**Background**

A maker of drive components, with its own production lines and toolroom, sells servo drives and cable sets to machine builders. It needs a matching AC servo motor with a multi-turn absolute encoder, for feed axes and indexing tables. The motor bolts to existing machines and plugs into existing cables.

**Goals**

- 1.5 kW at 3000 rpm: 4.77 N m continuous, 14.3 N m peak, and 5000 rpm at reduced torque.
- Cogging below 2% of rated torque.
- Position to 19 bits a turn and 16 bits of turns, over BiSS-C. Turns are counted with the power off, from a battery in the cable.
- 20,000 h bearing life at 3000 rpm under the full side load.
- Works cost below €250, without drive and cables, at 6000 motors a year.

**Constraints**

- Flange: 130 mm square, pilot 110 h7 and 6 mm high, four 9 mm holes on a 145 mm circle. M8 socket screws go in from behind.
- Shaft end: 19 h6, 40.5 mm long, ending 58 mm before the mounting face, with an open keyway for a 5 x 5 key.
- Shaft loads: 725 N across, at the middle of the shaft end, and 362 N along it toward the motor.
- At most 170 mm behind the mounting face, 125 mm from the shaft axis on the connector side, and 7.5 kg.
- Drive: 230 V three-phase, 11 A continuous, 35 A peak.
- Receptacles to MIL-DTL-5015, shell 20: insert 20-4P for power, 20-29P for signals.
- IP65, except where the shaft comes out.
- Full rating at 40 °C ambient on a metal machine flange.
- Balance grade G2.5 at 5000 rpm, with a half key.

**Design reasoning**

**What the brief loads**

1. **The side load sizes the front bearing.** It acts 37.75 mm before the mounting face. With bearing centres at 15 and 99 mm, the front one carries 725 x 136.75 / 84 = 1180 N and the rear one 455 N.

2. **The shaft end has strength to spare.** At the step behind the 19 mm end, bending is 725 x 20.25 / 673 = 22 MPa. Peak torque on the 16 mm left under the keyway gives 18 MPa in shear. Even tripled for the fillet and the keyway's corners, these stay far below the 250 and 150 MPa or so that plain C45 endures.

**Torque within 11 A and 230 V**

3. **Eight poles and twelve wound teeth.** The rotor is 74 mm across its band and the core 40 mm long. Rated torque needs a mean gap shear of 4.77 / (2π x 0.037² x 0.04) = 14 kPa, modest for a motor cooled through its flange. A winding that spans several teeth would have longer turns and crossing heads. Here each coil stays on its own tooth and rises 6.7 mm above the stack.

4. **25 turns a tooth, four coils in series.** I estimate 0.5 N m/A, so rated torque takes about 9.6 A and the peak, with saturation, about 31 A. At 5000 rpm the line voltage is 0.5 / √3 x 524 = 151 V. Twenty turns would need 12 A, over the drive's limit. Thirty-five would induce 212 V and leave little for the winding's own drop. With 1.25 mm wire the copper loses 3 x 9.6² x 0.23 Ω = 64 W.

5. **Two magnet rows, 5° apart.** Cogging repeats every 15°. A 7.5° step would cancel its first wave but cost 3.4% of the torque; 5° halves that wave and costs 1.5%. The magnets' width has to do the rest. The rotor sheet has its poles 2.5° off its stacking holes, and the rear half of the core is turned over. One die thus makes both halves, which serves the cost aim.

6. **Magnets held twice.** At 5000 rpm each 9.5 g magnet pulls with 91 N, or 0.23 MPa on its bond. A 0.3 mm glass band would carry it alone at about 19 MPa, of several hundred it can bear. The running gap is 0.5 mm.

**Keeping torque from slipping**

7. **The core is pressed on a straight knurl.** A key would need a slot in shaft and sheets and would upset the balance. The peak is only 14.3 / 0.016 = 894 N at the knurl, or 0.22 MPa, where a press fit holds several.

8. **The stator is shrunk into the frame.** The nominal grip is 0.2 mm, and 0.09 mm remains at 100 °C. The loosest pair keeps only 0.003 mm, so a 4 mm pin in a keyway backs it up, at about 20 MPa under peak torque; plain steel takes over 100 in shear. The keyway runs through every sheet, because the stack slides past the pin.

**A housing that is light and passes the bolts**

9. **An extruded 6063-T6 frame between A380 brackets.** A steel frame of the same shape would add 0.31 dm³ x 5.15 = 1.6 kg and bring the motor to 8.3 kg. A die-cast frame needs a larger die, and 1° of draft over 89 mm leaves 1.6 mm a side to bore away. The extrusion serves the cost aim. Its corners are notched 42 mm from the middle and rounded at a 64.9 mm radius over the bore, which leaves 1.1 mm beside an M8 head.

10. **Bearing hubs reach inward.** The front one ends 2 mm inside the front bobbins, the rear one 5.8 mm inside the ring that carries the coils' connections. This shortens the motor. The receptacle for power stands on a 21 mm high terminal box over the frame, where it adds no length. The other stands on the encoder cover, and its 38.1 mm flange sets the cover's length.

**Bearings that survive a hot aluminium housing**

11. **The front bearing locates.** A 6206 is clamped by a cap, with a shim that sets a nip of 0.03 to 0.08 mm. Its life is (19,500 / 1180)³ million turns, or 25,000 h at 3000 rpm.

12. **The rear bearing slides.** Frame and shaft grow apart by up to 0.08 mm, so the 6204 floats against a 125 N wave washer. In bare aluminium its seat would open by 0.04 mm at 100 °C and wear. It slides in a pressed-in steel sleeve instead.

**Reading position without reading the bearings**

13. **A closed encoder on a 1:10 cone.** An open disc and read head would be cheaper, but play and growth at the motor's bearings would shift the reading. The bought unit has its own bearings, and a spring coupling only stops it turning.

**Closing the joints**

14. **O-rings at the spigots, flat gaskets under cover, box and receptacles.** The O-rings are squeezed by 22%. Cast stops and steel spacers under the screws hold the gaskets to 20%. The cap has a seat for a 30 x 45 x 5 seal, left empty.

**Making**

- Brackets, cap, cover and terminal box: die-cast A380, machined at the fits, with draft and cored holes.
- Frame: sawn, bored in steps, drilled and tapped.
- Stator and rotor sheets: stamped from 0.5 mm M400-50A, insulated and glued.
- Bobbins, slot wedges and connection ring: moulded PBT-GF30. One bobbin shape serves both ends of the stack.
- Slot liners: die-cut PET film. Gaskets: die-cut NBR.
- Shaft and sleeve: turned C45, the shaft's journals ground.
- Balancing rings: stamped and bored brass.
- Bought: bearings, magnets, encoder, receptacles, seals, wire and fasteners.

**Assembly and service**

1. Glue the stator stack; fit liners and bobbins, wind, add wedges and connection ring, link the coils and impregnate.
2. Press the stator pin into the frame. Heat the frame to 150 °C, which opens its bore by about 0.36 mm, and drop the stator in from the front, its keyway over the pin. Draw the leads out through the grommet.
3. Press rings and core onto the shaft, bond and band the magnets, balance, and press on the rear bearing.
4. Put the front bearing in its bracket, press the rotor through, and fit circlip, shim and cap.
5. Guide the frame over the rotor against the magnets' pull. Screw it down, then add the rear bracket.
6. Fit the earth terminal, terminal box and power receptacle. Slack coiled in the box lets the receptacle lift 30 mm for soldering.
7. Fit the encoder, plug it in, store its zero and close the cover.

For service the cover comes back 60 mm with its leads plugged in. One M4 and two M3 screws then hold the encoder; its slim cone grips by itself and has to be pulled off. No cable moves in use.

**Check against the brief**

| Target | Verdict |
|---|---|
| 4.77 N m, 14.3 N m, 5000 rpm | to be tested; currents are estimates within the drive's limits |
| Cogging below 2% | to be tested; estimated near 1% |
| 19 and 16 bits, BiSS-C, battery counting | met by the bought encoder |
| 20,000 h under side load | met for fatigue, 25,000 h calculated; the grease's life in the hot motor is to be tested, and worked out from the bearing's temperature |
| Cost below €250 | not costed; served by the extruded frame, the single rotor sheet and the single bobbin shape; all parts have to be priced at 6000 a year before release |
| Flange, pilot, shaft end, receptacles | met: 130 mm square, 110 h7 x 6, 9 mm on 145, 19 h6 x 40.5, 20-4P and 20-29P; the cables' contact assignment has to be asked of the buyer |
| Shaft loads | met; 66 MPa in bending with the notch, of about 250; the 362 N, less the 125 N preload, doesn't shorten bearing life |
| 170 mm behind the face | met, 151 mm |
| 125 mm from the axis | met, 111 mm |
| 7.5 kg | met, 6.7 kg estimated |
| IP65 | to be tested; the bearing cap has no gasket, and only the press fit closes the stator pin's hole; both need sealant, and the unsealed MS3102A receptacles must become MS3102R |
| Rating at 40 °C | to be tested; about 120 W must leave, partly through the machine's flange |
| G2.5 | to be tested on every rotor; 5 g mm allowed in each ring's plane |

Weak spots that stay open:

- Without the optional seal, only the bearing's own seals close the shaft end.
- A steady 362 N pull outward adds to the preload and, with full side load, cuts bearing life to about 11,000 h; the buyer must say whether it occurs.
- The loosest sleeve fit has almost no grip left at 100 °C, so the sleeve must be bonded in or its limits raised.
- PET liners and PBT bobbins, not the class F wire, limit the winding's temperature, to about 130 °C; if the heat test shows more, PPS must replace both plastics, in the wedges and connection ring too.

design.py (build123d, millimetres) builds the pieces and their assembly, and ends with product, the parts list, where each made piece names the folder of its shop programs. Its other words: bodies: what moves as one, the first standing still; joins: how the copies of a body hold; joints: a tree, each at 0 in the pose drawn; flexible: thin and springy; cables: drawn only; order: each copy with the way it comes from, and how far; show: about six seconds of the product at work; stands: false if it is held, hung or bolted down; mounted: what a wall, door or bench holds; in_place: wound, tied or threaded where it sits; carries: the load of its use; yearly: how many are made in a year; spec: the ratings, loads, sizes and flows of such a product; drives: what moves each axis; tools: tool points with their payload; tolerances: datums, sizes and fits that matter, by piece. Part 1 of 2:

FILE: design.py
"""AC servo motor, 130 mm flange, 1.5 kW at 3000 rpm, with a multi-turn absolute encoder.

The shaft lies along x and the mounting face is x = 0; a size that ends in _AT is a station along x.
Round pieces are built along their own z, with their y upward."""
from functools import cache
from math import cos, degrees, radians, sin, tan

from build123d import *


STOCK = 0.5  # left on castings for machining
DRAFT = 1.0
LEAD_IN = 0.5
TAP_DRILL = {3: 2.5, 4: 3.3, 5: 4.2, 6: 5.0}
PITCH = {3: 0.5, 4: 0.7, 5: 0.8, 6: 1.0}
CLEARANCE = {3: 3.4, 4: 4.5, 5: 5.5, 6: 6.6}
WASHER_T = {3: 1, 4: 0.9, 5: 0.6, 6: 0.7}

# Front bracket: 130 servo flange, pilot 110 h7, four M8 bolts on a 145 circle
FLANGE, FLANGE_CORNER_D, CORNER_BLEND, EAR_T = 130, 165, 3, 13
AXIS_Z = FLANGE / 2
PILOT_D, PILOT_PLAY, PILOT_H = 110, 0.02, 6
MOUNT_PCD, MOUNT_D = 145, 9
TIE_PCD, TIE_ANGLE, TIE_BORE_D, TIE_BORE_DEPTH = 134, 30, 11, 7.5
DOWEL_ANGLE, DOWEL_D, DOWEL_L, DOWEL_OUT, DOWEL_HOLE_D, DOWEL_HOLE_DEPTH = 60, 4, 10, 3.5, 4.3, 4
FRONT_WEB_AT, FRONT_HUB_R, FRONT_HUB_END, FRONT_LIP_R = 5, 35.5, 26, 27
FRONT_RIB_H, FRONT_BOSS_H, FRONT_BOSS_D, CAP_THREAD, RIB_T = 10, 13, 10.5, 11, 3
RIM_T, CORNER_POCKET_FROM, CORNER_FLOOR_AT = 2.6, 15, 4

# Frame
FRAME_AT, FRAME_L = 14, 89
NOTCH, EDGE_CHAMFER = 42, 2
GROOVES, GROOVE_W, GROOVE_DEPTH = (26.5, 35.7), 3.8, 2
REEDS, REED_PITCH, REED_W, REED_DEPTH = 4, 1.1, 0.7, 0.3
FRONT_REGISTER_D, STATOR_D, REAR_REGISTER_D, EXTRUDED_BORE = 122, 120, 119, 118
SPIGOT_L, SPIGOT_WALL, SPIGOT_PLAY, TIE_THREAD = 6, 3.5, 0.04, 15
CORD, GLAND_W, GLAND_DEPTH = 2, 2.7, 1.55  # O-ring glands in the spigots
EARTH_AT, LEAD_HOLE_AT, LEAD_HOLE_D = 70, 87.5, 12
PLATE_AT, PLATE_L, PLATE_H, PLATE_T = 58.5, 63, 28.5, 0.2

# Bearing cap; its empty seat takes a narrow shaft seal 30 x 45 x 5, pressed down to the floor, where it stands wholly
# on the ground 30 land, 1.5 behind the taper; without it only the bearing's own seals close this end
CAP_D, CAP_AT, CAP_BACK_AT, CAP_FLOOR_AT = 100, -5.5, 2, 4.5
SEAL_SEAT_D, CAP_HOLE_D, CAP_PLAY = 45, 32, 0.2
CAP_PCD, CAP_ANGLE, CAP_BORE_D, CAP_BORE_DEPTH, CAP_BOSS_R = 88, 30, 9.5, 5.6, 6.3
POCKETS, POCKET_IN_R, POCKET_OUT_R, POCKET_DEPTH, POCKET_DRAFT, CAP_RIB, RIB_BLEND = 12, 25.5, 47, 4, 12, 2.2, 0.6

# Bearings 6206 and 6204 as bore, outside, width, inner ring's outside
FRONT_BEARING, FRONT_BEARING_AT = (30, 62, 16, 40), 7
REAR_BEARING, REAR_BEARING_AT = (20, 47, 14, 28.6), 92
FRONT_SHOULDER_AT = FRONT_BEARING_AT + FRONT_BEARING[2]
SHIM_T = 0.2  # picked in steps of 0.05, so that the seated cap nips the front bearing's outer ring by 0.03 to 0.08
SHIM_AT = FRONT_BEARING_AT - SHIM_T
WAVE_AT, WAVE_ROOM, WAVES, WAVE_R, WAVE_W, WAVE_T = REAR_BEARING_AT + REAR_BEARING[2], 2, 4, 21.5, 3.6, 0.46
BEARING_GRIP, SEAT_PLAY = 0.01, 0.02  # k5 journals, H7 seats

# Rear bracket
REAR_AT, REAR_T, REAR_BLEND = FRAME_AT + FRAME_L, 8, 1.5
BACK_AT = REAR_AT + REAR_T
REAR_WEB_T, REAR_HUB_R, REAR_HUB_L, REAR_HOLE_D, REAR_BOSS_H = 4, 31, 11.5, 18, 9
REAR_FLOOR = WAVE_AT + WAVE_ROOM - REAR_AT
SHROUD_D, SHROUD_H, COVER_THREAD, ENCODER_THREAD = 25, 6.5, 8.5, 6.5
# The rear bearing slides in a steel sleeve, which is still 0.04 tight at 100 C; its bore closes so much as it is pressed in
SLEEVE_D, SLEEVE_GRIP, SLEEVE_CLOSES, SLEEVE_L = 55, 0.08, 0.02, REAR_HUB_L + REAR_FLOOR
# Its seat is relieved next to the stiff floor, so that it closes evenly along the bearing
SLEEVE_RELIEF, SLEEVE_RELIEF_L = 0.2, 7

# Gaskets of 50 Shore A, as cut and as squeezed; cast stops and steel spacers under the screws set the squeeze
THIN_GASKET, THIN_GAP, THICK_GASKET, THICK_GAP = 1.5, 1.2, 2, 1.6
STOP_D, SPACER_D, BOX_GASKET_OPENING = 8, 5, (31, 32, 7)

# Encoder cover
COVER_AT, COVER_L, COVER_WALL = BACK_AT + THIN_GAP, 38.8, 2.5
COVER_HALF, COVER_NOTCH, COVER_R, COVER_EAR_T = 50, 33.7, 51, 4
COVER_PCD, COVER_ANGLE, RECESS_R = 107, 33, 4.3
PAD_HALF, PAD_TOP = 20, 59.5
PAD_T, PAD_CHANNEL = 7.5, (23, 8, 3)  # thick enough for blind threads, and cored between them

# Terminal box
BOX_H, BOX_HALF, BOX_NOSE, BOX_NOSE_R, BOX_EDGE_R = 20.9, 19.5, 28.5, 31, 3.5
BOX_BORE, BOX_FLOOR, BOX_WINDOW, BOX_SCREW_Y, BOX_THREAD = 33, 4.5, (30, 14), 11.5, 5
BOX_RAIL_L = 24  # the box stands on two rails, which stay pressed down under a 20 N m pull on the plug
NOSE_CORE, NOSE_CORE_X = (8, 33, 16), -21.8
TERMINAL_T, TERMINAL_L, TERMINAL_ANGLE, BARREL_D = 0.8, 8.2, -25, 3.4  # earth terminal
BOX_Z = FLANGE + THIN_GAP

# Receptacles: MIL-DTL-5015 shell 20, thread 1 1/4-18 UNEF
POWER_AT, SIGNAL_AT = 80.5, 131.6
MS_SQUARE, MS_HOLES, MS_HOLE_D, MS_FLANGE_T, MS_HEIGHT = 38.1, 29.4, 3.2, 3.3, 22.4
MS_TAIL_D, MS_TAIL_L, MS_PANEL_D = 28.6, 7, 29.5
MS_THREAD_D, MS_PITCH, MS_BORE, MS_INSERT_Z, MS_PIN_Z, MS_CUP_Z = 31.75, 25.4 / 18, 28, 8, 20.4, -11
MS_THREAD_Z, MS_TURNS = 5.8, 10
POWER_Z, SIGNAL_Z = BOX_Z + BOX_H + THICK_GAP, AXIS_Z + PAD_TOP + THICK_GAP
POWER_PIN_D, SIGNAL_PIN_D = 2.4, 1.6

# Stator: 12 slots, 25 turns of 1.25 mm wire a tooth, 0.5 N m per ampere
STACK_AT, SHEETS, SHEET_T = 32, 80, 0.5
STACK_L = SHEETS * SHEET_T
STACK_MID, STACK_END = STACK_AT + STACK_L / 2, STACK_AT + STACK_L
SLOTS, STATOR_BORE, TOOTH_W = 12, 75, 10.5
SHRINK_FIT = 0.2  # the frame eases it by 0.0014 a kelvin: 0.09 is left at 100 C and holds some 400 N m
SLOT_IN, SLOT_OUT, SLOT_MOUTH, SLOT_R, MOUTH_R = 39, 52.5, 3, 0.5, 0.3
TOOTH_MID = (SLOT_IN + SLOT_OUT) / 2
YOKE_PCD, YOKE_HOLE_D = 113, 3
# A pin stands in the frame's underside near the mouth of the seat, and clocks the stack by a keyway through all its sheets
STATOR_PIN_AT, STATOR_PIN_L, STATOR_PIN_GRIP, STATOR_KEYWAY_W = 35, 8, 0.02, 4.3
# Each slot has an unbroken liner, lapped by the bobbins' skirts and turned down into the mouth, and a wedge whose blade
# parts the two phases; no way from wire to iron is shorter than 2.5
LINER_T, LINER_L, LINER_IN, LINER_NOTCH_W = 0.2, STACK_L + 6, 38, TOOTH_W + 1.5
WEDGE_SEAT, WEDGE_OUT, WEDGE_HEAD_W, WEDGE_T = 40.1, 53.5, 3.6, 1
BOBBIN_WALL, BOBBIN_PLAY, SKIRT_L, BOBBIN_DRAFT = 1.1, 2 * LINER_T + 0.1, 16, 0.5
FENCE_H, FENCE_WIDTHS = 8, (17, 26)
SADDLE_W, SADDLE_T = TOOTH_W + BOBBIN_PLAY + 2 * BOBBIN_WALL, 1.8
WIRE_D, COIL_LAYERS, COIL_BEND = 1.35, (2, 2, 3, 3, 3, 4, 4, 4), 1.5  # over the enamel; 2.5 stays free in each slot for the winding needle
COIL_ROWS = [(k - (len(COIL_LAYERS) - 1) / 2) * WIRE_D for k in range(len(COIL_LAYERS))]

# Connection ring on the rear bobbins: a channel for each phase, a comb for the leads and a guard round the rotor's room
CONNECTION_AT, CONNECTION_WALL, CONNECTION_PLAY, CONNECTION_SKIRT = STACK_END + FENCE_H, 1.4, 0.1, 3
CHANNEL_H, CHANNEL_PITCH, WIRE_WAY, COMB_H, GUARD_H = 5, 3 * WIRE_D, 2.2, 11, 17.3
PHASES = [(60, 7, "red"), (90, 4, "white"), (120, 1, "black")]  # the first tooth's angle, the coil row where the wires end, the colour
CHANNELS = [TOOTH_MID + COIL_ROWS[row] for _, row, _ in PHASES]
COIL_TAIL, STAR_ANGLE = 3, 50  # a coil's two ends stand so many degrees off its tooth
LEAD_AT, LEAD_D, LEAD_PITCH, SPLICE = LEAD_HOLE_AT + 1, 2, 3.2, (5, 7, 4)

# Rotor: 8 poles; the bonded core and both balancing rings are pressed onto a straight knurl, with no key
POLES, ROTOR_D, MAGNET_SEAT, MAGNET_R, MAGNET_W, BAND_T = 8, 71.2, 33, 36.7, 20, 0.3
MAGNET_L = 19.5  # 0.5 under half the core, and the rings end 1 below the magnets, so nothing bears on their ends
SKEW = 5  # between the two rows of magnets; with the magnets' width it keeps cogging near 1% of the rated torque
ROTOR_BORE, ROTOR_GRIP, STACKING_PCD, STACKING_D = 32, 0.05, 50, 5
RING_D, RING_T = 64, 4  # brass, drilled when the rotor is balanced: a hole 5 across and 3 deep at radius 27 takes off 13 g mm
KNURL_AT = STACK_AT - RING_T + 1  # the knurl runs on under the front ring, to 1 short of the collar

# Shaft: output 19 h6 with a keyway for a 5 x 5 key
TIP_AT, OUTPUT_D, OUTPUT_PLAY, STEP_AT, STEP_D, TAPER_AT, TAPER_L, ROOT_R = -58, 19, 0.01, -17.5, 28, -6, 1.5, 1.5
KEYWAY_W, KEYWAY_DEPTH, KEYWAY_L, KEYWAY_ANGLE, CENTRE_D = 5, 3, 25, 110, 4
CLIP_GROOVE_D, CLIP_GROOVE_W, CLIP_T = 28.6, 1.6, 1.5  # DIN 471 30
CENTRE_DEPTH = CENTRE_D / 2 / tan(radians(30))
COLLAR_D, SEAT_END_AT, REAR_COLLAR_D, NECK_D, NECK_END_AT = 38, STACK_END + RING_T + 2, 26, 16, 114
# The encoder's standard seat: a 1:10 cone, 9 across at its gauge, with a centre hole DIN 332 D M4
CONE_AT, CONE_D, CONE_TAPER, TAIL_AT, TAIL_THREAD, TAIL_CENTRE_D = 116, 9, 1 / 10, 126, 9, 5

# Encoder: a closed unit, aligned by its maker, whose disc and optics run on bearings of their own. It rides on the cone, and its
# spring coupling only keeps it from turning, so play and growth at the motor's bearings don't shift the reading
ENCODER_AT, ENCODER_D, ENCODER_L, QUILL_D, QUILL_END_AT, SCREW_WAY_D = 119, 48, 22, 14, TAIL_AT + 4, 9
ENCODER_PCD, ENCODER_ANGLE, COUPLING_T, COUPLING_H, LEG_R, LEG_W, LEG_L = 64, 45, 0.2, 7, 25, 14, 7
SOCKET_L, SOCKET_H, WAYS, WAY_PITCH = 7.6, 5.5, 9, 2
PLUG_W, PLUG_L, PLUG_H, PLUG_OUT, PLUG_GRIP = 19.8, 6.85, 4.5, 2, 0.06
SOCKET = Plane((SOCKET_L / 2, ENCODER_D / 2, ENCODER_L / 2), x_dir=(0, 0, 1), z_dir=(0, 1, 0)).location

# Limits of the fits, from the nominal diameter; stator and sleeve stay tight in their H7 seats up to 100 C
PILOT_LIMITS, OUTPUT_LIMITS = (-0.035, 0), (-0.013, 0)  # h7, h6
JOURNAL_LIMITS, FRONT_SEAT_LIMITS = (0.002, 0.011), (0, 0.03)  # k5, H7
STATOR_LIMITS, SLEEVE_LIMITS = (0.15, 0.26), (0.075, 0.105)
SLEEVE_BORE_LIMITS = (0.03, 0.05)  # as turned; 0 to 0.04 once the sleeve is pressed in

ON_FACE = (Align.CENTER, Align.CENTER, Align.MIN)
UNDER_FACE = (Align.CENTER, Align.CENTER, Align.MAX)


def polar(radius, angle):
    return radius * cos(radians(angle)), radius * sin(radians(angle))


def bolt_circle(pcd, count, start):
    return [polar(pcd / 2, start + k * 360 / count) for k in range(count)]


MOUNT_HOLES = bolt_circle(MOUNT_PCD, 4, 45)
TIE_HOLES = bolt_circle(TIE_PCD, 4, TIE_ANGLE)
DOWEL_HOLE = polar(TIE_PCD / 2, DOWEL_ANGLE)
CAP_HOLES = bolt_circle(CAP_PCD, 3, CAP_ANGLE)
COVER_HOLES = bolt_circle(COVER_PCD, 4, COVER_ANGLE)
ENCODER_HOLES = bolt_circle(ENCODER_PCD, 2, ENCODER_ANGLE)
YOKE_HOLES = bolt_circle(YOKE_PCD, 4, 360 / SLOTS)
STACKING_HOLES = bolt_circle(STACKING_PCD, 4, 45)
BOX_HOLES = [(0, BOX_SCREW_Y), (0, -BOX_SCREW_Y)]
FRAME_TOP_THREADS = [(0, EARTH_AT - FRAME_AT), *[(y, POWER_AT - FRAME_AT) for _, y in BOX_HOLES]]
MS_SCREWS = [(i * MS_HOLES / 2, j * MS_HOLES / 2) for i, j in ((1, 1), (-1, 1), (-1, -1), (1, -1))]
POWER_PINS = bolt_circle(12, 4, 45)[::-1]  # insert 20-4P: A, B, C and D, clockwise from the key as the plug sees them
SIGNAL_PINS = bolt_circle(17, 11, 16) + bolt_circle(8.6, 5, 0) + [(0, 0)]


def half_section(points, rounds=()):
    """A section to revolve, through (radius, z) points; rounds are (point, fillet radius)."""
    with BuildSketch() as section:
        Polygon(*points, align=None)
        for point, radius in rounds:
            fillet(section.vertices().sort_by_distance((*point, 0))[0], radius)
    return Plane.XZ * section.sketch


def discs(points, diameter, z):
    with BuildSketch(Plane.XY.offset(z)) as sketch:
        with Locations(*points):
            Circle(diameter / 2)
    return sketch.sketch


def entries(points, z, from_below=False):
    """Where holes enter the face at z."""
    return [Location((*point, z), (180 * from_below, 0, 0)) for point in points]


def blind_hole(diameter, depth):
    """A drilled hole with its point, from z = 0 downward."""
    r = diameter / 2
    with BuildPart() as hole:
        revolve(half_section([(0, 0), (r, 0), (r, -depth), (0, -depth - r * tan(radians(20)))]), Axis.Z)
    return hole.part


def tapped_hole(size, depth):
    """A blind thread, drilled two pitches deeper."""
    with BuildPart() as hole:
        Cylinder(size / 2, depth, align=UNDER_FACE)
        add(blind_hole(TAP_DRILL[size], depth + 2 * PITCH[size]))
    return hole.part


def gasket_stop(length=STOP_D):
    """A foot under a screw, round or drawn out to a rail, as high as the squeezed gasket"""
    with BuildPart() as stop:
        with BuildSketch():
            if length > STOP_D:
                SlotOverall(length, STOP_D)
            else:
                Circle(STOP_D / 2)
        extrude(amount=-THIN_GAP, taper=5)
    return stop.part


def body_outline():
    """The motor's square, notched at the corners for the mounting bolts."""
    with BuildSketch() as outline:
        Rectangle(FLANGE, 2 * NOTCH)
        Rectangle(2 * NOTCH, FLANGE)
        chamfer([v for v in outline.vertices() if max(abs(v.X), abs(v.Y)) > NOTCH + 1], EDGE_CHAMFER)
        Circle(FLANGE / 2 - 0.1)
        fillet(outline.vertices(), 2)
    return outline.sketch


def spigot_path(register_d):
    """A spigot's turned outside with its O-ring gland, as (radius, height over the joint face), from the tip down."""
    r, floor = (register_d - SPIGOT_PLAY) / 2, register_d / 2 - GLAND_DEPTH
    near, far = (SPIGOT_L - GLAND_W) / 2, (SPIGOT_L + GLAND_W) / 2
    return [(r - LEAD_IN, SPIGOT_L), (r, SPIGOT_L - LEAD_IN), (r, far), (floor, far), (floor, near), (r, near), (r, 0)]


def corner_pockets():
    """The flange's corners are cored from behind, round the bosses of bolts, screws and dowel"""
    mouth = Plane.XY.offset(FRAME_AT + 1)
    with BuildSketch(mouth) as pockets:
        with PolarLocations(0, 4):
            with Locations((CORNER_POCKET_FROM, CORNER_POCKET_FROM)):
                Rectangle(FLANGE / 2, FLANGE / 2, align=Align.MIN)
        Rectangle(FLANGE - 2 * RIM_T, FLANGE - 2 * RIM_T, mode=Mode.INTERSECT)
        Circle(MOUNT_PCD / 2 + 3, mode=Mode.INTERSECT)
        Circle(FRONT_REGISTER_D / 2 + 1, mode=Mode.SUBTRACT)
        with PolarLocations(MOUNT_PCD / 2, 4, 45):
            Circle(MOUNT_D / 2 + RIB_T, mode=Mode.SUBTRACT)
            Rectangle(3 * MOUNT_D, RIM_T, mode=Mode.SUBTRACT)
        with Locations(*TIE_HOLES):
            Circle(TIE_BORE_D / 2 + 1.5, mode=Mode.SUBTRACT)
        with Locations(DOWEL_HOLE):
            SlotOverall(6 * DOWEL_D, DOWEL_D + RIB_T, rotation=DOWEL_ANGLE, mode=Mode.SUBTRACT)
        fillet(pockets.vertices(), 0.9)
    with BuildPart() as cores:
        for face in pockets.sketch.faces():
            with BuildPart() as core:
                extrude(face, amount=CORNER_FLOOR_AT - mouth.origin.Z)
                draft(core.faces().filter_by(Plane.XY, reverse=True), mouth, -3)
    return cores.part


@cache
def cast_front_bracket():
    spigot, seat = FRONT_REGISTER_D / 2, FRONT_BEARING[1] / 2 - STOCK
    wall, tip = spigot - SPIGOT_WALL, FRAME_AT + SPIGOT_L
    hub_root, wall_root = (FRONT_HUB_R + 0.8, FRONT_WEB_AT), (wall - 0.4, FRONT_WEB_AT)
    with BuildPart() as casting:
        with BuildSketch(Plane.XY.offset(-STOCK)) as outline:
            Rectangle(FLANGE, FLANGE)
            Circle(FLANGE_CORNER_D / 2, mode=Mode.INTERSECT)
            fillet(outline.vertices(), CORNER_BLEND)
        extrude(amount=FRAME_AT + 2 * STOCK, taper=DRAFT)
        with BuildSketch(Plane.XY.offset(EAR_T)):
            Circle(FLANGE)
            add(body_outline(), mode=Mode.SUBTRACT)
        extrude(amount=SPIGOT_L, mode=Mode.SUBTRACT)
        Hole(wall + 1)
        revolve(half_section([
            (FRONT_LIP_R + 0.2, FRONT_HUB_END), (FRONT_HUB_R, FRONT_HUB_END), hub_root, wall_root, (wall, tip),
            (spigot + STOCK, tip), (spigot + 0.7, FRAME_AT + STOCK), (spigot + 0.7, -STOCK),
            (PILOT_D / 2 + 0.7, -STOCK), (PILOT_D / 2 + STOCK, -PILOT_H - STOCK), (CAP_D / 2 - 0.4, -PILOT_H - STOCK),
            (CAP_D / 2 - 0.8, CAP_BACK_AT - STOCK), (seat + 0.2, CAP_BACK_AT - STOCK), (seat - 0.4, FRONT_SHOULDER_AT - STOCK),
            (FRONT_LIP_R, FRONT_SHOULDER_AT - STOCK)], [(hub_root, 1.5), (wall_root, 1)]), Axis.Z)
        add(corner_pockets(), mode=Mode.SUBTRACT)
        # Ribs and the bosses for the cap's screws
        with BuildSketch(Plane.XY.offset(FRONT_WEB_AT)):
            with PolarLocations((FRONT_HUB_R + wall) / 2, 6, 0):
                Rectangle(wall - FRONT_HUB_R + 2, RIB_T)
        extrude(amount=FRONT_RIB_H, taper=3)
        extrude(discs(CAP_HOLES, FRONT_BOSS_D, FRONT_WEB_AT), amount=FRONT_BOSS_H, taper=2)
        # Cored leads for the drills
        extrude(discs(MOUNT_HOLES, MOUNT_D - 0.5, -STOCK), amount=EAR_T + STOCK, taper=2, mode=Mode.SUBTRACT)
        extrude(discs(TIE_HOLES, TIE_BORE_D - 0.6, -STOCK), amount=TIE_BORE_DEPTH, taper=3, mode=Mode.SUBTRACT)
        extrude(discs(CAP_HOLES, TAP_DRILL[5] - 0.5, CAP_BACK_AT - STOCK), amount=9, taper=3, mode=Mode.SUBTRACT)
    return casting.part


def make_front_bracket():
    pilot, recess, seat = (PILOT_D - PILOT_PLAY) / 2, CAP_D / 2, (FRONT_BEARING[1] + SEAT_PLAY) / 2
    with BuildPart() as bracket:
        add(cast_front_bracket())
        # Mounting face, pilot, recess for the cap and bearing seat 62 H7
        revolve(half_section([
            (FLANGE, 0), (pilot, 0), (pilot, 1 - PILOT_H), (pilot - 1, -PILOT_H), (recess + 0.3, -PILOT_H), (recess, 0.3 - PILOT_H),
            (recess, CAP_BACK_AT), (seat + LEAD_IN, CAP_BACK_AT), (seat, CAP_BACK_AT + LEAD_IN), (seat, FRONT_SHOULDER_AT),
            (0, FRONT_SHOULDER_AT), (0, -2 * PILOT_H), (FLANGE, -2 * PILOT_H)]), Axis.Z, mode=Mode.SUBTRACT)
        revolve(half_section([(r, FRAME_AT + h) for r, h in [*spigot_path(FRONT_REGISTER_D), (FLANGE, 0), (FLANGE, SPIGOT_L)]]), Axis.Z, mode=Mode.SUBTRACT)
        with Locations(*MOUNT_HOLES):
            Hole(MOUNT_D / 2)
        with Locations(*entries(TIE_HOLES, 0, from_below=True)):
            CounterBoreHole(CLEARANCE[6] / 2, TIE_BORE_D / 2, TIE_BORE_DEPTH)
        with Locations(*entries(CAP_HOLES, CAP_BACK_AT, from_below=True)):
            add(tapped_hole(5, CAP_THREAD), mode=Mode.SUBTRACT)
        with Locations((*DOWEL_HOLE, FRAME_AT)):
            add(blind_hole(DOWEL_HOLE_D, DOWEL_HOLE_DEPTH), mode=Mode.SUBTRACT)
    return bracket.part


@cache
def cast_bearing_cap():
    spigot, back = FRONT_BEARING[1] / 2 + STOCK, CAP_BACK_AT + STOCK
    with BuildPart() as casting:
        revolve(half_section([
            (SEAL_SEAT_D / 2 - 0.4, CAP_AT), (CAP_D / 2 + STOCK, CAP_AT), (CAP_D / 2 + STOCK / 2, back), (spigot + 0.2, back),
            (spigot, SHIM_AT + STOCK), (FRONT_LIP_R + 0.3, SHIM_AT + STOCK), (FRONT_LIP_R, CAP_FLOOR_AT),
            (CAP_HOLE_D / 2 + 0.2, CAP_FLOOR_AT), (CAP_HOLE_D / 2, CAP_BACK_AT - STOCK), (SEAL_SEAT_D / 2 - 0.8, CAP_BACK_AT - STOCK)],
            [((FRONT_LIP_R, CAP_FLOOR_AT), 1)]), Axis.Z)
        with BuildSketch(Plane.XY.offset(CAP_AT)) as pockets:
            Circle(POCKET_OUT_R)
            Circle(POCKET_IN_R, mode=Mode.SUBTRACT)
            with PolarLocations(CAP_D / 3, POCKETS):
                Rectangle(CAP_D / 3, CAP_RIB, mode=Mode.SUBTRACT)
            with Locations(*CAP_HOLES):
                Circle(CAP_BOSS_R, mode=Mode.SUBTRACT)
            fillet(pockets.vertices(), 1.8)
        extrude(amount=POCKET_DEPTH, taper=POCKET_DRAFT, mode=Mode.SUBTRACT)
        floor = CAP_AT + POCKET_DEPTH
        fillet([e for f in casting.faces().filter_by(Plane.XY).filter_by_position(Axis.Z, floor - 0.01, floor + 0.01) for e in f.edges()], 0.8)
        mouths = casting.faces().sort_by(Axis.Z)[0].inner_wires()
        fillet([e for mouth in mouths if mouth.center(CenterOf.MASS).length > POCKET_IN_R for e in mouth.edges()], RIB_BLEND)
        extrude(discs(CAP_HOLES, CAP_BORE_D - 0.6, CAP_AT), amount=CAP_BORE_DEPTH - STOCK, taper=4, mode=Mode.SUBTRACT)
    return casting.part


def make_bearing_cap():
    spigot, seat = (FRONT_BEARING[1] - CAP_PLAY / 2) / 2, SEAL_SEAT_D / 2
    with BuildPart() as cap:
        add(cast_bearing_cap())
        Cylinder((CAP_D - CAP_PLAY) / 2, CAP_D, mode=Mode.INTERSECT)
        revolve(half_section([(0, CAP_AT), (seat + 0.3, CAP_AT), (seat, CAP_AT + 0.3), (seat, CAP_BACK_AT), (0, CAP_BACK_AT)]), Axis.Z, mode=Mode.SUBTRACT)
        # Back face and the spigot that clamps the bearing
        revolve(half_section([
            (CAP_D, CAP_BACK_AT), (spigot, CAP_BACK_AT), (spigot, SHIM_AT - LEAD_IN), (spigot - LEAD_IN, SHIM_AT),
            (0, SHIM_AT), (0, FRAME_AT), (CAP_D, FRAME_AT)]), Axis.Z, mode=Mode.SUBTRACT)
        with Locations(*entries(CAP_HOLES, CAP_AT, from_below=True)):
            CounterBoreHole(CLEARANCE[5] / 2, CAP_BORE_D / 2, CAP_BORE_DEPTH)
    return cap.part


@cache
def frame_section():
    """The extruded profile: four grooves and two reeded bands on each side."""
    reeds = [sum(GROOVES) / 2 + (k - (REEDS - 1) / 2) * REED_PITCH for k in range(REEDS)]
    with BuildSketch() as section:
        add(body_outline())
        with PolarLocations(FLANGE / 2, 4):
            with Locations(*[(0, side * y) for y in GROOVES for side in (1, -1)]):
                RectangleRounded(2 * GROOVE_DEPTH, GROOVE_W, 0.5, mode=Mode.SUBTRACT)
            with Locations(*[(0, side * y) for y in reeds for side in (1, -1)]):
                Polygon((-REED_DEPTH, 0), (REED_DEPTH, -REED_W), (REED_DEPTH, REED_W), align=None, mode=Mode.SUBTRACT)
        Circle(EXTRUDED_BORE / 2, mode=Mode.SUBTRACT)
    return section.sketch


def frame_bore():
    """Front register, stator seat with its shoulder, and rear register, as (radius, z)"""
    front, seat, rear = FRONT_REGISTER_D / 2, STATOR_D / 2, REAR_REGISTER_D / 2
    return [(front + LEAD_IN, 0), (front, 1), (front, SPIGOT_L + 1), (seat, SPIGOT_L + 3), (seat, STACK_END - FRAME_AT),
            (rear, STACK_END - FRAME_AT), (rear, FRAME_L - 1), (rear + LEAD_IN, FRAME_L)]


def make_frame():
    with BuildPart() as frame:
        extrude(frame_section(), amount=FRAME_L)
        revolve(half_section([(0, 0), *frame_bore(), (0, FRAME_L)]), Axis.Z, mode=Mode.SUBTRACT)
        with Locations(*entries(TIE_HOLES, 0, from_below=True), *entries(TIE_HOLES, FRAME_L)):
            add(tapped_hole(6, TIE_THREAD), mode=Mode.SUBTRACT)
        with Locations(*entries([DOWEL_HOLE], 0, from_below=True), *entries([DOWEL_HOLE], FRAME_L)):
            add(blind_hole(DOWEL_D, DOWEL_L - DOWEL_OUT + 1), mode=Mode.SUBTRACT)
        # Under the terminal box: its two threads, the earth thread and the way for the leads
        with BuildSketch(Plane.XZ.offset(-FLANGE / 2)):
            with Locations(*FRAME_TOP_THREADS):
                Circle(4 / 2)
            with Locations((0, LEAD_HOLE_AT - FRAME_AT)):
                Circle(LEAD_HOLE_D / 2)
        extrude(amount=10, mode=Mode.SUBTRACT)
        # The stator pin's reamed hole in the underside
        with BuildSketch(Plane.XZ.offset(FLANGE / 2)):
            with Locations((0, STATOR_PIN_AT - FRAME_AT)):
                Circle((DOWEL_D - STATOR_PIN_GRIP) / 2)
        extrude(amount=-STATOR_PIN_L, mode=Mode.SUBTRACT)
    return frame.part


@cache
def cast_rear_bracket():
    spigot, seat, web = REAR_REGISTER_D / 2, SLEEVE_D / 2 - STOCK, REAR_T - REAR_WEB_T
    wall, back, shroud = spigot - SPIGOT_WALL, REAR_T + STOCK, SHROUD_D / 2 + STOCK
    hub_root, wall_root = (REAR_HUB_R + 0.6, web), (wall - 0.5, web)
    with BuildPart() as casting:
        extrude(Plane.XY.offset(-STOCK) * body_outline(), amount=REAR_T + 2 * STOCK, taper=1.5 * DRAFT)
        fillet(casting.edges().group_by(Axis.Z)[-1], REAR_BLEND)
        Hole(wall + 1)
        # Hub, web, spigot, ribs, bosses and the shroud round the shaft's neck
        revolve(half_section([
            (REAR_HOLE_D / 2, REAR_FLOOR - STOCK), (seat - 0.4, REAR_FLOOR - STOCK), (seat + 0.2, -REAR_HUB_L), (REAR_HUB_R, -REAR_HUB_L),
            hub_root, wall_root, (wall, -SPIGOT_L), (spigot + STOCK, -SPIGOT_L), (spigot + 0.7, -STOCK), (spigot + 0.7, back),
            (shroud + 0.2, back), (shroud, REAR_T + SHROUD_H), (REAR_HOLE_D / 2 + 0.6, REAR_T + SHROUD_H)],
            [(hub_root, 1.5), (wall_root, 1.5)]), Axis.Z)
        with BuildSketch(Plane.XY.offset(web)):
            with PolarLocations((REAR_HUB_R + wall) / 2, 4, 0):
                Rectangle(wall - REAR_HUB_R + 2, RIB_T)
            with Locations(*COVER_HOLES):
                Circle(4.2)
            with Locations(*ENCODER_HOLES):
                Circle(3.8)
        extrude(amount=-REAR_BOSS_H, taper=3)
    return casting.part


def sleeve_seat():
    """The land that grips the sleeve and the relief behind it, as (radius, z), from the lead-in down to the floor"""
    seat, relief, land_end = SLEEVE_D / 2, SLEEVE_D / 2 + SLEEVE_RELIEF, REAR_FLOOR - SLEEVE_RELIEF_L
    return [(seat, LEAD_IN - REAR_HUB_L), (seat, land_end), (relief, land_end + 2 * LEAD_IN), (relief, REAR_FLOOR)]


def make_rear_bracket():
    seat, shroud, top = SLEEVE_D / 2, SHROUD_D / 2, REAR_T + SHROUD_H
    with BuildPart() as bracket:
        add(cast_rear_bracket())
        revolve(half_section([(r, -h) for r, h in [*spigot_path(REAR_REGISTER_D), (FLANGE, 0), (FLANGE, SPIGOT_L)]]), Axis.Z, mode=Mode.SUBTRACT)
        # The sleeve's seat 55 H7, back face and shroud
        revolve(half_section([(0, -REAR_HUB_L), (seat + LEAD_IN, -REAR_HUB_L), *sleeve_seat(), (0, REAR_FLOOR)]), Axis.Z, mode=Mode.SUBTRACT)
        revolve(half_section([(shroud - LEAD_IN, top), (shroud, top - LEAD_IN), (shroud, REAR_T), (FLANGE, REAR_T), (FLANGE, top)]), Axis.Z, mode=Mode.SUBTRACT)
        with Locations(*TIE_HOLES):
            Hole(CLEARANCE[6] / 2)
        with Locations(*entries(COVER_HOLES, REAR_T)):
            add(tapped_hole(4, COVER_THREAD), mode=Mode.SUBTRACT)
        with Locations(*entries(ENCODER_HOLES, REAR_T)):
            add(tapped_hole(3, ENCODER_THREAD), mode=Mode.SUBTRACT)
        with Locations(*entries([DOWEL_HOLE], 0, from_below=True)):
            add(blind_hole(DOWEL_HOLE_D, DOWEL_HOLE_DEPTH), mode=Mode.SUBTRACT)
    return bracket.part


def make_bearing_sleeve():
    """As turned, before the press fit closes it."""
    with BuildPart() as sleeve:
        add(make_ring(SLEEVE_D + SLEEVE_GRIP, REAR_BEARING[1] + SEAT_PLAY + SLEEVE_CLOSES, SLEEVE_L))
        chamfer(sleeve.edges().filter_by(GeomType.CIRCLE), LEAD_IN)
    return sleeve.part


def cover_outline(inset, pad_top, recessed=True):
    """The cover's notched square with the receptacle's pad and the four screw recesses."""
    with BuildSketch() as outline:
        Rectangle(2 * (COVER_HALF - inset), 2 * (COVER_NOTCH - inset))
        Rectangle(2 * (COVER_NOTCH - inset), 2 * (COVER_HALF - inset))
        Circle(COVER_R - inset)
        Rectangle(2 * (COVER_HALF - inset), 2 * (COVER_HALF - inset), mode=Mode.INTERSECT)
        Rectangle(2 * (PAD_HALF - inset), pad_top, align=(Align.CENTER, Align.MIN))
        if recessed:
            with PolarLocations(0, 4):
                with Locations(tuple(v - RECESS_R - inset for v in COVER_HOLES[0])):
                    RectangleRounded(COVER_HALF, COVER_HALF, RECESS_R + inset, align=Align.MIN, mode=Mode.SUBTRACT)
        sides = [v for v in outline.vertices() if max(abs(v.X), abs(v.Y)) > COVER_HALF - inset - 0.1]
        fillet(sides, 1.5 if inset else 2)
        fillet([outline.vertices().sort_by_distance((*polar(COVER_R - inset, 51 + 90 * k), 0))[0] for k in range(4)], 3)
        if recessed and not inset:
            # The ridge beside each recess is blended
            ridges = [Vector(COVER_HOLES[0][0] - RECESS_R, COVER_NOTCH).rotate(Axis.Z, 90 * k) for k in range(4)]
            fillet([v for ridge in ridges for v in outline.vertices().sort_by_distance(ridge)[:2]], 1.5)
    return outline.sketch


@cache
def cast_encoder_cover():
    pad = PAD_TOP + 2 * STOCK
    with BuildPart() as casting:
        extrude(cover_outline(0, pad), amount=COVER_L, taper=DRAFT)
        fillet(casting.edges().group_by(Axis.Z)[-1], 0.6)
        extrude(cover_outline(0, pad, recessed=False), amount=COVER_EAR_T, taper=DRAFT)
        extrude(cover_outline(COVER_WALL, PAD_TOP - PAD_T), amount=COVER_L - COVER_WALL, taper=1.5 * DRAFT, mode=Mode.SUBTRACT)
        with BuildSketch():
            with Locations((0, PAD_TOP - PAD_T)):
                RectangleRounded(*PAD_CHANNEL)
        extrude(amount=COVER_L - COVER_WALL, taper=1.5 * DRAFT, mode=Mode.SUBTRACT)
        with Locations(*COVER_HOLES):
            add(gasket_stop())
    return casting.part


def make_encoder_cover():
    pad = Plane((0, PAD_TOP, SIGNAL_AT - COVER_AT), x_dir=(1, 0, 0), z_dir=(0, 1, 0))
    with BuildPart() as cover:
        add(cast_encoder_cover())
        with Locations(*COVER_HOLES):
            Hole(CLEARANCE[4] / 2)
        with Locations(pad):
            Box(COVER_HALF, COVER_HALF, PAD_T, align=ON_FACE, mode=Mode.SUBTRACT)
            Hole(MS_PANEL_D / 2, PAD_T + 2)
            with Locations(*MS_SCREWS):
                add(tapped_hole(3, BOX_THREAD), mode=Mode.SUBTRACT)
    return cover.part


def make_cover_gasket():
    with BuildPart() as gasket:
        with BuildSketch():
            add(cover_outline(0, PAD_TOP))
            add(cover_outline(COVER_WALL, PAD_TOP - PAD_T), mode=Mode.SUBTRACT)
        extrude(amount=THIN_GASKET)
    return gasket.part


def box_window():
    """The opening in the box's floor, over the earth screw and the grommet"""
    with BuildSketch() as window:
        SlotOverall(*BOX_WINDOW)
    return window.sketch


def box_cores():
    """The hollows under the nose and in the two rear corners"""
    length, width, height = NOSE_CORE
    with BuildPart() as cores:
        with BuildSketch():
            with Locations((NOSE_CORE_X, 0)):
                RectangleRounded(length, width, 2)
        with BuildSketch(Plane.XY.offset(height)):
            with Locations((NOSE_CORE_X + 2.2, 0)):
                RectangleRounded(2.2, width - 2, 1)
        loft(ruled=True)
        extrude(discs([point for point in MS_SCREWS if point[0] > 0], 5, 0), amount=BOX_H / 2, taper=3)
    return cores.part


@cache
def cast_terminal_box():
    top = MS_SQUARE / 2
    with BuildPart() as casting:
        with BuildSketch(Plane.XZ):
            with BuildLine():
                Polyline((-BOX_NOSE, 0), (BOX_HALF, 0), (top, BOX_H), (-top, BOX_H))
                RadiusArc((-BOX_NOSE, 0), (-top, BOX_H), BOX_NOSE_R)
            make_face()
        extrude(amount=BOX_NOSE, both=True)
        with BuildSketch(Plane.YZ):
            Polygon((-BOX_HALF, 0), (BOX_HALF, 0), (top, BOX_H), (-top, BOX_H), align=None)
        extrude(amount=2 * BOX_NOSE, both=True, mode=Mode.INTERSECT)
        fillet(casting.edges().filter_by_position(Axis.Z, 1, BOX_H - 1), BOX_EDGE_R)
        # The room for the leads
        extrude(discs([(0, 0)], BOX_BORE, BOX_H), amount=BOX_FLOOR - BOX_H, taper=2, mode=Mode.SUBTRACT)
        extrude(box_window(), amount=BOX_FLOOR, taper=3, mode=Mode.SUBTRACT)
        add(box_cores(), mode=Mode.SUBTRACT)
        with Locations(*BOX_HOLES):
            add(gasket_stop(BOX_RAIL_L))
    return casting.part


def make_terminal_box():
    with BuildPart() as box:
        add(cast_terminal_box())
        with Locations(*BOX_HOLES):
            Hole(CLEARANCE[4] / 2)
        with Locations(*entries(MS_SCREWS, BOX_H)):
            add(tapped_hole(3, BOX_THREAD), mode=Mode.SUBTRACT)
    return box.part


def make_box_gasket():
    with BuildPart() as gasket:
        with BuildSketch():
            with Locations(((BOX_HALF - BOX_NOSE) / 2, 0)):
                RectangleRounded(BOX_HALF + BOX_NOSE + 0.6, 2 * BOX_HALF + 0.6, BOX_EDGE_R)
            RectangleRounded(*BOX_GASKET_OPENING, mode=Mode.SUBTRACT)
        extrude(amount=THIN_GASKET)
    return gasket.part


def receptacle_flange(square, hole_d):
    with BuildSketch() as flange:
        RectangleRounded(square, square, BOX_EDGE_R)
        with Locations(*MS_SCREWS):
            Circle(hole_d / 2, mode=Mode.SUBTRACT)
    return flange.sketch


def make_receptacle_gasket():
    with BuildPart() as gasket:
        extrude(receptacle_flange(2 * BOX_HALF, SPACER_D), amount=THICK_GASKET)
        Hole(MS_PANEL_D / 2)
    return gasket.part


def make_name_plate():
    with BuildPart() as plate:
        with BuildSketch():
            RectangleRounded(PLATE_L, PLATE_H, 1)
        extrude(amount=PLATE_T)
    return plate.part


def cone_radius(station):
    return (CONE_D - (station - CONE_AT) * CONE_TAPER) / 2


def shaft_contour(grind=0):
    """The shaft's outside from the output end back, as (radius, station); grind is left on the fitting diameters."""
    out, step, collar = (OUTPUT_D - OUTPUT_PLAY) / 2 + grind, STEP_D / 2, COLLAR_D / 2
    front, rear = [(bearing[0] + BEARING_GRIP) / 2 + grind for bearing in (FRONT_BEARING, REAR_BEARING)]
    seat, c = (ROTOR_BORE + ROTOR_GRIP) / 2, LEAD_IN
    root, tail = cone_radius(NECK_END_AT) + grind, cone_radius(TAIL_AT - c) + grind
    output_side = [(out - 0.8, TIP_AT), (out, TIP_AT + 0.8), (out, STEP_AT), (step - c, STEP_AT), (step, STEP_AT + c), (step, TAPER_AT),
                   (front, TAPER_AT + TAPER_L), (front, FRONT_SHOULDER_AT), (collar, FRONT_SHOULDER_AT)]
    rotor_side = [(collar, STACK_AT - RING_T), (seat, STACK_AT - RING_T), (seat, SEAT_END_AT - 3 * c), (seat - c, SEAT_END_AT),
                  (REAR_COLLAR_D / 2, SEAT_END_AT), (REAR_COLLAR_D / 2, REAR_BEARING_AT), (rear, REAR_BEARING_AT), (rear, WAVE_AT - c), (rear - c, WAVE_AT),
                  (NECK_D / 2, WAVE_AT), (NECK_D / 2, NECK_END_AT), (root, NECK_END_AT), (tail, TAIL_AT - c), (tail - c, TAIL_AT)]
    return output_side, rotor_side


def make_shaft():
    output_side, rotor_side = shaft_contour()
    tail_centre = [(TAIL_CENTRE_D / 2, TAIL_AT), (0, TAIL_AT - CENTRE_DEPTH * TAIL_CENTRE_D / CENTRE_D)]
    with BuildPart() as shaft:
        revolve(half_section([(0, TIP_AT + CENTRE_DEPTH), (CENTRE_D / 2, TIP_AT), *output_side, *rotor_side, *tail_centre],
                             [((OUTPUT_D / 2, STEP_AT), ROOT_R)]), Axis.Z)
        # Circlip groove
        with BuildSketch(Plane.XY.offset(FRONT_BEARING_AT - CLIP_GROOVE_W)):
            Circle(COLLAR_D / 2)
            Circle(CLIP_GROOVE_D / 2, mode=Mode.SUBTRACT)
        extrude(amount=CLIP_GROOVE_W, mode=Mode.SUBTRACT)
        with BuildSketch(Plane.YZ.offset(OUTPUT_D / 2 - KEYWAY_DEPTH)):
            with Locations((0, TIP_AT)):
                SlotOverall(2 * KEYWAY_L, KEYWAY_W, rotation=90)
        extrude(amount=KEYWAY_W, mode=Mode.SUBTRACT)
        with Locations((0, 0, TAIL_AT)):
            add(tapped_hole(4, TAIL_THREAD), mode=Mode.SUBTRACT)
    return shaft.part


def slot_corners():
    """A slot about the x axis, between two parallel-sided teeth: its corners from one edge of the mouth round to the other."""
    half = 180 / SLOTS
    edge = ((SLOT_IN - SLOT_MOUTH / 2 * sin(radians(half))) / cos(radians(half)), SLOT_MOUTH / 2)
    flank = [Vector(u, -TOOTH_W / 2).rotate(Axis.Z, half) for u in (SLOT_IN, SLOT_OUT)]
    side = [edge, *[(p.X, p.Y) for p in flank]]
    return [*[(x, -y) for x, y in side], (SLOT_OUT / cos(radians(half)), 0), *side[::-1]]


@cache
def slot_outline():
    """One winding slot, with its mouth running on into the bore."""
    corners, mouth_end = slot_corners(), STATOR_BORE / 2 - 1.5
    with BuildSketch() as slot:
        Polygon((mouth_end, -SLOT_MOUTH / 2), *corners, (mouth_end, SLOT_MOUTH / 2), align=None)
        for group, radius in ((corners[1:-1], SLOT_R), ((corners[0], corners[-1]), MOUTH_R)):
            fillet([slot.vertices().sort_by_distance((*corner, 0))[0] for corner in group], radius)
    return slot.sketch


def pin_notch():
    with BuildSketch() as notch:
        with Locations((0, STATOR_PIN_L + 0.2 - FLANGE / 2)):
            RectangleRounded(STATOR_KEYWAY_W, 3.8, 0.3, align=(Align.CENTER, Align.MAX))
    return notch.sketch


def make_stator_lamination():
    with BuildPart() as sheet:
        with BuildSketch():
            Circle((STATOR_D + SHRINK_FIT) / 2)
            Circle(STATOR_BORE / 2, mode=Mode.SUBTRACT)
            with PolarLocations(0, SLOTS, 180 / SLOTS):
                add(slot_outline(), mode=Mode.SUBTRACT)
            with Locations(*YOKE_HOLES):
                Circle(YOKE_HOLE_D / 2, mode=Mode.SUBTRACT)
            add(pin_notch(), mode=Mode.SUBTRACT)
        extrude(amount=SHEET_T)
    return sheet.part


def make_slot_liner():
    """Folded to the slot; it stands out at both ends of the stack, except along the teeth, where the bobbins cross."""
    with BuildPart() as liner:
        with BuildSketch() as section:
            add(slot_outline())
            add(offset(slot_outline(), -LINER_T, mode=Mode.PRIVATE), mode=Mode.SUBTRACT)
            Rectangle(2 * LINER_IN, 2 * SLOT_MOUTH, mode=Mode.SUBTRACT)
        extrude(amount=STACK_L / 2, both=True)
        with BuildSketch():
            add(section.sketch)
            with PolarLocations(TOOTH_MID, 2, -180 / SLOTS, 720 / SLOTS):
                Rectangle(TOOTH_MID, LINER_NOTCH_W, mode=Mode.SUBTRACT)
        extrude(amount=LINER_L / 2, both=True)
    return liner.part


def make_slot_wedge():
    """It lies along x with y outward: a nose that fills the lined mouth, a head behind the tooth tips, and the blade."""
    with BuildPart() as wedge:
        with BuildSketch(Plane.YZ):
            Rectangle(WEDGE_SEAT - LINER_IN, SLOT_MOUTH - 2 * LINER_T, align=(Align.MAX, Align.CENTER))
            Rectangle(WEDGE_T, WEDGE_HEAD_W, align=(Align.MIN, Align.CENTER))
            Rectangle(WEDGE_OUT - WEDGE_SEAT, WEDGE_T, align=(Align.MIN, Align.CENTER))
        extrude(amount=LINER_L / 2, both=True)
        chamfer(wedge.edges().filter_by(Axis.Z).filter_by(lambda e: e.length > 2 * WEDGE_T and e.center().Y < -1), LEAD_IN)
    return wedge.part


def make_bobbin_half():
    """It straddles one end of a tooth that lies along y: a saddle, two fences, and skirts that lap the slots' liners."""
    length = SLOT_OUT - SLOT_IN - BOBBIN_PLAY
    with BuildPart() as bobbin:
        with BuildSketch(mode=Mode.PRIVATE) as fences:
            for side, width in zip((-1, 1), FENCE_WIDTHS):
                with Locations((0, side * (length - BOBBIN_WALL) / 2)):
                    Rectangle(width, BOBBIN_WALL)
        extrude(fences.sketch, amount=FENCE_H, taper=BOBBIN_DRAFT)
        with BuildSketch() as skirts:
            add(fences.sketch)
            Rectangle(SADDLE_W, length)
            Rectangle(TOOTH_W + BOBBIN_PLAY, length, mode=Mode.SUBTRACT)
            fillet(skirts.vertices().filter_by(lambda v: abs(v.X) < TOOTH_W / 2 + BOBBIN_PLAY), SLOT_R)
        extrude(amount=-SKIRT_L, taper=BOBBIN_DRAFT)
        with BuildSketch(Plane.XZ) as saddle:
            Rectangle(SADDLE_W, SADDLE_T, align=(Align.CENTER, Align.MIN))
            fillet(saddle.vertices().group_by(Axis.Y)[-1], COIL_BEND)
        extrude(amount=(length - BOBBIN_WALL) / 2, both=True)
    return bobbin.part


def coil_build(layers):
    """The depth of so many layers, each lying in the grooves of the one below."""
    return WIRE_D * (1 + (layers - 1) * cos(radians(30)))


def make_coil():
    """Rows of turns round the tooth that lies along y, deeper where the slot widens; the turns are one solid"""
    length = STACK_L + 2 * SADDLE_T
    with BuildPart() as coil:
        for row, layers in zip(COIL_ROWS, COIL_LAYERS):
            build = coil_build(layers)
            with BuildPart() as turns:
                with BuildSketch(Plane.XZ.offset(-row)):
                    RectangleRounded(SADDLE_W + 2 * build, length + 2 * build, COIL_BEND + build)
                extrude(amount=WIRE_D / 2, both=True)
                chamfer(turns.edges().filter_by(Plane.XZ), 0.4)
        with BuildSketch(Plane.XZ):
            RectangleRounded(SADDLE_W, length, COIL_BEND)
        extrude(amount=SLOT_OUT - SLOT_IN, both=True, mode=Mode.SUBTRACT)
    return coil.part


def connection_wall(radius, height):
    """A round wall on the connection ring's floor, drafted on both sides."""
    foot, top = CONNECTION_WALL / 2, CONNECTION_WALL / 2 - height * tan(radians(0.6))
    return half_section([(radius - foot, 0), (radius + foot, 0), (radius + top, height), (radius - top, height)])

def make_connection_ring():
    """Its twelve-sided skirt is centred and clocked by the bobbins' outer fences, and the rear bracket's ribs shut it in."""
    skirt, guard = SLOT_OUT - BOBBIN_PLAY / 2 + CONNECTION_PLAY, CHANNELS[-1] - CHANNEL_PITCH / 2
    outer = CHANNELS[0] + CHANNEL_PITCH / 2
    with BuildPart() as ring:
        with BuildSketch() as floor:
            RegularPolygon(skirt + CONNECTION_WALL, SLOTS, major_radius=False, rotation=180 / SLOTS)
        extrude(amount=CONNECTION_WALL, taper=DRAFT)
        Hole(guard)
        with BuildSketch():
            add(floor.sketch)
            RegularPolygon(skirt, SLOTS, major_radius=False, rotation=180 / SLOTS, mode=Mode.SUBTRACT)
        extrude(amount=-CONNECTION_SKIRT, taper=DRAFT)
        for radius in CHANNELS[1:]:
            revolve(connection_wall(radius + CHANNEL_PITCH / 2, CHANNEL_H), Axis.Z)
        # The walls between the channels stop short of the star's splice
        with BuildSketch(Plane.XY.offset(CHANNEL_H)):
            with PolarLocations(CHANNELS[1], 1, STAR_ANGLE - 4):
                Rectangle(2 * CHANNEL_PITCH, 2 * SPLICE[1])
        extrude(amount=CONNECTION_WALL - CHANNEL_H, taper=DRAFT, mode=Mode.SUBTRACT)
        # The outer wall rises to the comb under the grommet
        revolve(connection_wall(outer, COMB_H), Axis.Z)
        with BuildSketch(Plane.XY.offset(CHANNEL_H)):
            Circle(STATOR_D / 2)
            Rectangle(4 * LEAD_PITCH, STATOR_D, align=(Align.CENTER, Align.MIN), mode=Mode.SUBTRACT)
        extrude(amount=COMB_H, taper=-DRAFT, mode=Mode.SUBTRACT)
        with BuildSketch(Plane.XY.offset(LEAD_AT - CONNECTION_AT - LEAD_D / 2)):
            with Locations(*[(side * LEAD_PITCH, outer) for side in (-1, 0, 1)]):
                Rectangle(LEAD_D, CHANNEL_PITCH)
        extrude(amount=COMB_H, taper=-0.6, mode=Mode.SUBTRACT)
        revolve(connection_wall(guard, GUARD_H), Axis.Z)
        # A slot over each coil lets its two ends up into their phase's channel
        with BuildSketch():
            for radius, (first, _, _) in zip(CHANNELS, PHASES):
                for tooth in range(first, first + 360, 90):
                    SlotArc(Edge.make_circle(radius, start_angle=tooth - 2.5 * COIL_TAIL, end_angle=tooth + 2.5 * COIL_TAIL), WIRE_WAY)
        extrude(amount=CONNECTION_WALL, mode=Mode.SUBTRACT)
    return ring.part


def make_star_splice():
    """As crimped flat on its three wires"""
    with BuildPart() as splice:
        Box(*SPLICE, align=ON_FACE)
        fillet(splice.edges().filter_by(Axis.Y), 1)
    return splice.part


def make_rotor_lamination():
    """The poles stand half the skew off the stacking holes; the rear half of the core is turned over on the stacking pins."""
    with BuildPart() as sheet:
        with BuildSketch():
            Circle(ROTOR_D / 2)
            with PolarLocations(MAGNET_SEAT, POLES, SKEW / 2):
                RectangleRounded(5, MAGNET_W + 0.6, 0.3, align=(Align.MIN, Align.CENTER), mode=Mode.SUBTRACT)
            Circle(ROTOR_BORE / 2, mode=Mode.SUBTRACT)
            with Locations(*STACKING_HOLES):
                Circle(STACKING_D / 2, mode=Mode.SUBTRACT)
        extrude(amount=SHEET_T)
    return sheet.part


def make_ring(outside, bore, height):
    with BuildPart() as ring:
        Cylinder(outside / 2, height, align=ON_FACE)
        Hole(bore / 2)
    return ring.part


def make_balancing_ring():
    """Without the balancing holes, which differ from rotor to rotor"""
    with BuildPart() as ring:
        add(make_ring(RING_D, ROTOR_BORE, RING_T))
        chamfer(ring.edges().filter_by(GeomType.CIRCLE).group_by(SortBy.RADIUS)[0].sort_by(Axis.Z)[0], LEAD_IN)
    return ring.part


def make_rotor_magnet():
    with BuildPart() as magnet:
        with BuildSketch():
            Circle(MAGNET_R)
            with Locations((MAGNET_SEAT, 0)):
                Rectangle(5, MAGNET_W, align=(Align.MIN, Align.CENTER), mode=Mode.INTERSECT)
        extrude(amount=MAGNET_L / 2, both=True)
    return magnet.part


def make_circlip():
    with BuildPart() as clip:
        with BuildSketch():
            with Locations((-0.7, 0)):
                Circle(CLIP_GROOVE_D / 2 + 2.8)
            with Locations((CLIP_GROOVE_D / 2 + 2, 0)):
                RectangleRounded(6, 11, 2)
                Rectangle(8, 2, mode=Mode.SUBTRACT)
                with Locations((0.5, 3.2), (0.5, -3.2)):
                    Circle(1, mode=Mode.SUBTRACT)
            Circle(CLIP_GROOVE_D / 2, mode=Mode.SUBTRACT)
        extrude(amount=CLIP_T)
    return clip.part


def make_inner_ring(bore, outside, width, ring_d):
    with BuildPart() as ring:
        add(make_ring(ring_d, bore, width))
        chamfer(ring.edges().filter_by(GeomType.CIRCLE).group_by(SortBy.RADIUS)[0], LEAD_IN)
    return ring.part


def make_outer_ring(bore, outside, width, ring_d):
    """One solid with its balls, cage and seals"""
    with BuildPart() as ring:
        add(make_ring(outside, ring_d + 0.6, width))
        chamfer(ring.edges().filter_by(GeomType.CIRCLE).group_by(SortBy.RADIUS)[-1], LEAD_IN)
    return ring.part


def make_wave_washer():
    """It is 3.8 high when free and gives 70 N a mm; its crests are drawn 0.2 into the bearing and the bracket."""
    rise, wave = (WAVE_ROOM + 0.4 - WAVE_T) / 2, 360 // WAVES
    with BuildPart() as washer:
        for start in range(0, 360, wave):
            for angle in range(start, start + wave + 1, wave // 10):
                with BuildSketch(Plane((*polar(WAVE_R, angle), rise * cos(radians(WAVES * angle))), x_dir=(*polar(1, angle), 0), z_dir=(*polar(1, angle + 90), 0))):
                    Rectangle(WAVE_W, WAVE_T)
            loft(ruled=True)
    return washer.part


def make_encoder_body():
    """The closed case with its socket and two pads for the coupling; bearings, disc, optics and board stay undrawn"""
    with BuildPart() as body:
        Cylinder(ENCODER_D / 2, ENCODER_L, align=ON_FACE)
        chamfer(body.edges().filter_by(GeomType.CIRCLE), LEAD_IN)
        with BuildSketch(Plane.XY.offset(BACK_AT + COUPLING_H + LEG_L - ENCODER_AT)):
            Rectangle(LEG_W, 2 * LEG_R, rotation=ENCODER_ANGLE)
        extrude(amount=LEG_L / 2)
        with Locations(SOCKET * Pos(0, 0, SOCKET_H)):
            Box(WAYS * WAY_PITCH + 4, SOCKET_L, SOCKET_H + 1, align=(Align.CENTER, Align.MAX, Align.MAX))
        add(SOCKET * make_encoder_plug(PLUG_GRIP), mode=Mode.SUBTRACT)
        Cylinder(QUILL_D / 2 + 0.3, QUILL_END_AT - ENCODER_AT + 0.3, align=ON_FACE, mode=Mode.SUBTRACT)
        Hole(SCREW_WAY_D / 2)
    return body.part


def make_encoder_quill():
    """The encoder's hollow shaft, which one screw draws onto the cone; the cone's bore ends 1 beyond the shaft."""
    r, length, floor = QUILL_D / 2, QUILL_END_AT - CONE_AT, TAIL_AT + 1 - CONE_AT
    with BuildPart() as quill:
        revolve(half_section([(CONE_D / 2 + 0.3, 0), (r, 0), (r, length), (CLEARANCE[4] / 2, length), (CLEARANCE[4] / 2, floor),
                              (cone_radius(CONE_AT + floor), floor), (cone_radius(CONE_AT + 0.3), 0.3)]), Axis.Z)
    return quill.part


def make_encoder_coupling():
    """A ring with two legs down to the bracket, which give along x, and two up to the encoder, which give along y; bends are sharp"""
    outside = 2 * (LEG_R + COUPLING_T)
    with BuildPart() as coupling:
        with BuildSketch(Plane.XY.offset(COUPLING_H)):
            RectangleRounded(outside, outside, LEG_R - LEG_W / 2 - 1)
            Circle(LEG_R - LEG_W / 2, mode=Mode.SUBTRACT)
        extrude(amount=-COUPLING_T)
        for plane, length, turn in ((Plane.XY, COUPLING_H, 0), (Plane.XY.offset(COUPLING_H), 1.5 * LEG_L, 90)):
            with BuildSketch(plane):
                with PolarLocations(LEG_R + COUPLING_T / 2, 2, turn):
                    Rectangle(COUPLING_T, LEG_W)
            extrude(amount=length)
        with BuildSketch():
            RectangleRounded(ENCODER_PCD + 8, LEG_W, 3)
            Rectangle(2 * LEG_R, LEG_W, mode=Mode.SUBTRACT)
            with PolarLocations(ENCODER_PCD / 2, 2):
                Circle(CLEARANCE[3] / 2, mode=Mode.SUBTRACT)
        extrude(amount=COUPLING_T)
    return coupling.part


def make_encoder_plug(undersize=0):
    """JST PH housing with its polarising rib, a friction fit in the socket; y = 0 is the socket's mouth."""
    with BuildPart() as plug:
        with Locations((0, PLUG_OUT, SOCKET_H / 2)):
            Box(PLUG_W - undersize, PLUG_L, PLUG_H - undersize, align=(Align.CENTER, Align.MAX, Align.CENTER))
            Box(3, PLUG_L, SOCKET_H / 2, align=(Align.CENTER, Align.MAX, Align.MIN))
    return plug.part


def make_receptacle(pins, pin_d):
    """Shell with its polarising key; the insulating insert is one solid with it, and the coupling thread is rings"""
    crest, root = MS_THREAD_D / 2, MS_THREAD_D / 2 - 0.8
    thread = [(r, MS_THREAD_Z + (turn + f) * MS_PITCH) for turn in range(MS_TURNS) for r, f in ((root, 0), (crest, 0.35), (crest, 0.5), (root, 0.85))]
    with BuildPart() as shell:
        revolve(half_section([(0, -MS_TAIL_L), (MS_TAIL_D / 2, -MS_TAIL_L), (MS_TAIL_D / 2, 0), (root, 0), *thread, (root, MS_HEIGHT),
                              (MS_BORE / 2, MS_HEIGHT), (MS_BORE / 2, MS_INSERT_Z), (0, MS_INSERT_Z)]), Axis.Z)
        extrude(receptacle_flange(MS_SQUARE, MS_HOLE_D), amount=MS_FLANGE_T)
        with Locations((MS_BORE / 2 - 0.4, 0, MS_INSERT_Z)):
            Box(1.6, 2, MS_HEIGHT - MS_INSERT_Z - 1, align=ON_FACE)
        with Locations(*pins):
            Hole(pin_d / 2)
    return shell.part


def make_contact(pin_d, tip):
    with BuildPart() as contact:
        extrude(discs([(0, 0)], pin_d, MS_CUP_Z), amount=tip - MS_CUP_Z)
        fillet(contact.edges().group_by(Axis.Z)[-1], 0.4 * pin_d)
    return contact.part


def make_lead_grommet():
    """Its lips lie on the frame's top and under its bore."""
    r, wall = LEAD_HOLE_D / 2, (FLANGE - REAR_REGISTER_D) / 2 + 0.4
    with BuildPart() as grommet:
        revolve(half_section([(r - 1, 1), (r + 1, 1), (r + 1, 0), (r, 0), (r, -wall), (r + 0.8, -wall), (r, -wall - 1), (r - 1, -wall - 1)]), Axis.Z)
    return grommet.part


def make_earth_terminal():
    with BuildPart() as terminal:
        Cylinder(3.8, TERMINAL_T, align=ON_FACE)
        Box(TERMINAL_L, 2, TERMINAL_T, align=(Align.MIN, Align.CENTER, Align.MIN))
        Hole(4.3 / 2)
        with BuildSketch(Plane.YZ.offset(TERMINAL_L)):
            with Locations((0, BARREL_D / 2 + 0.1)):
                Circle(BARREL_D / 2)
        extrude(amount=-4)
    return terminal.part
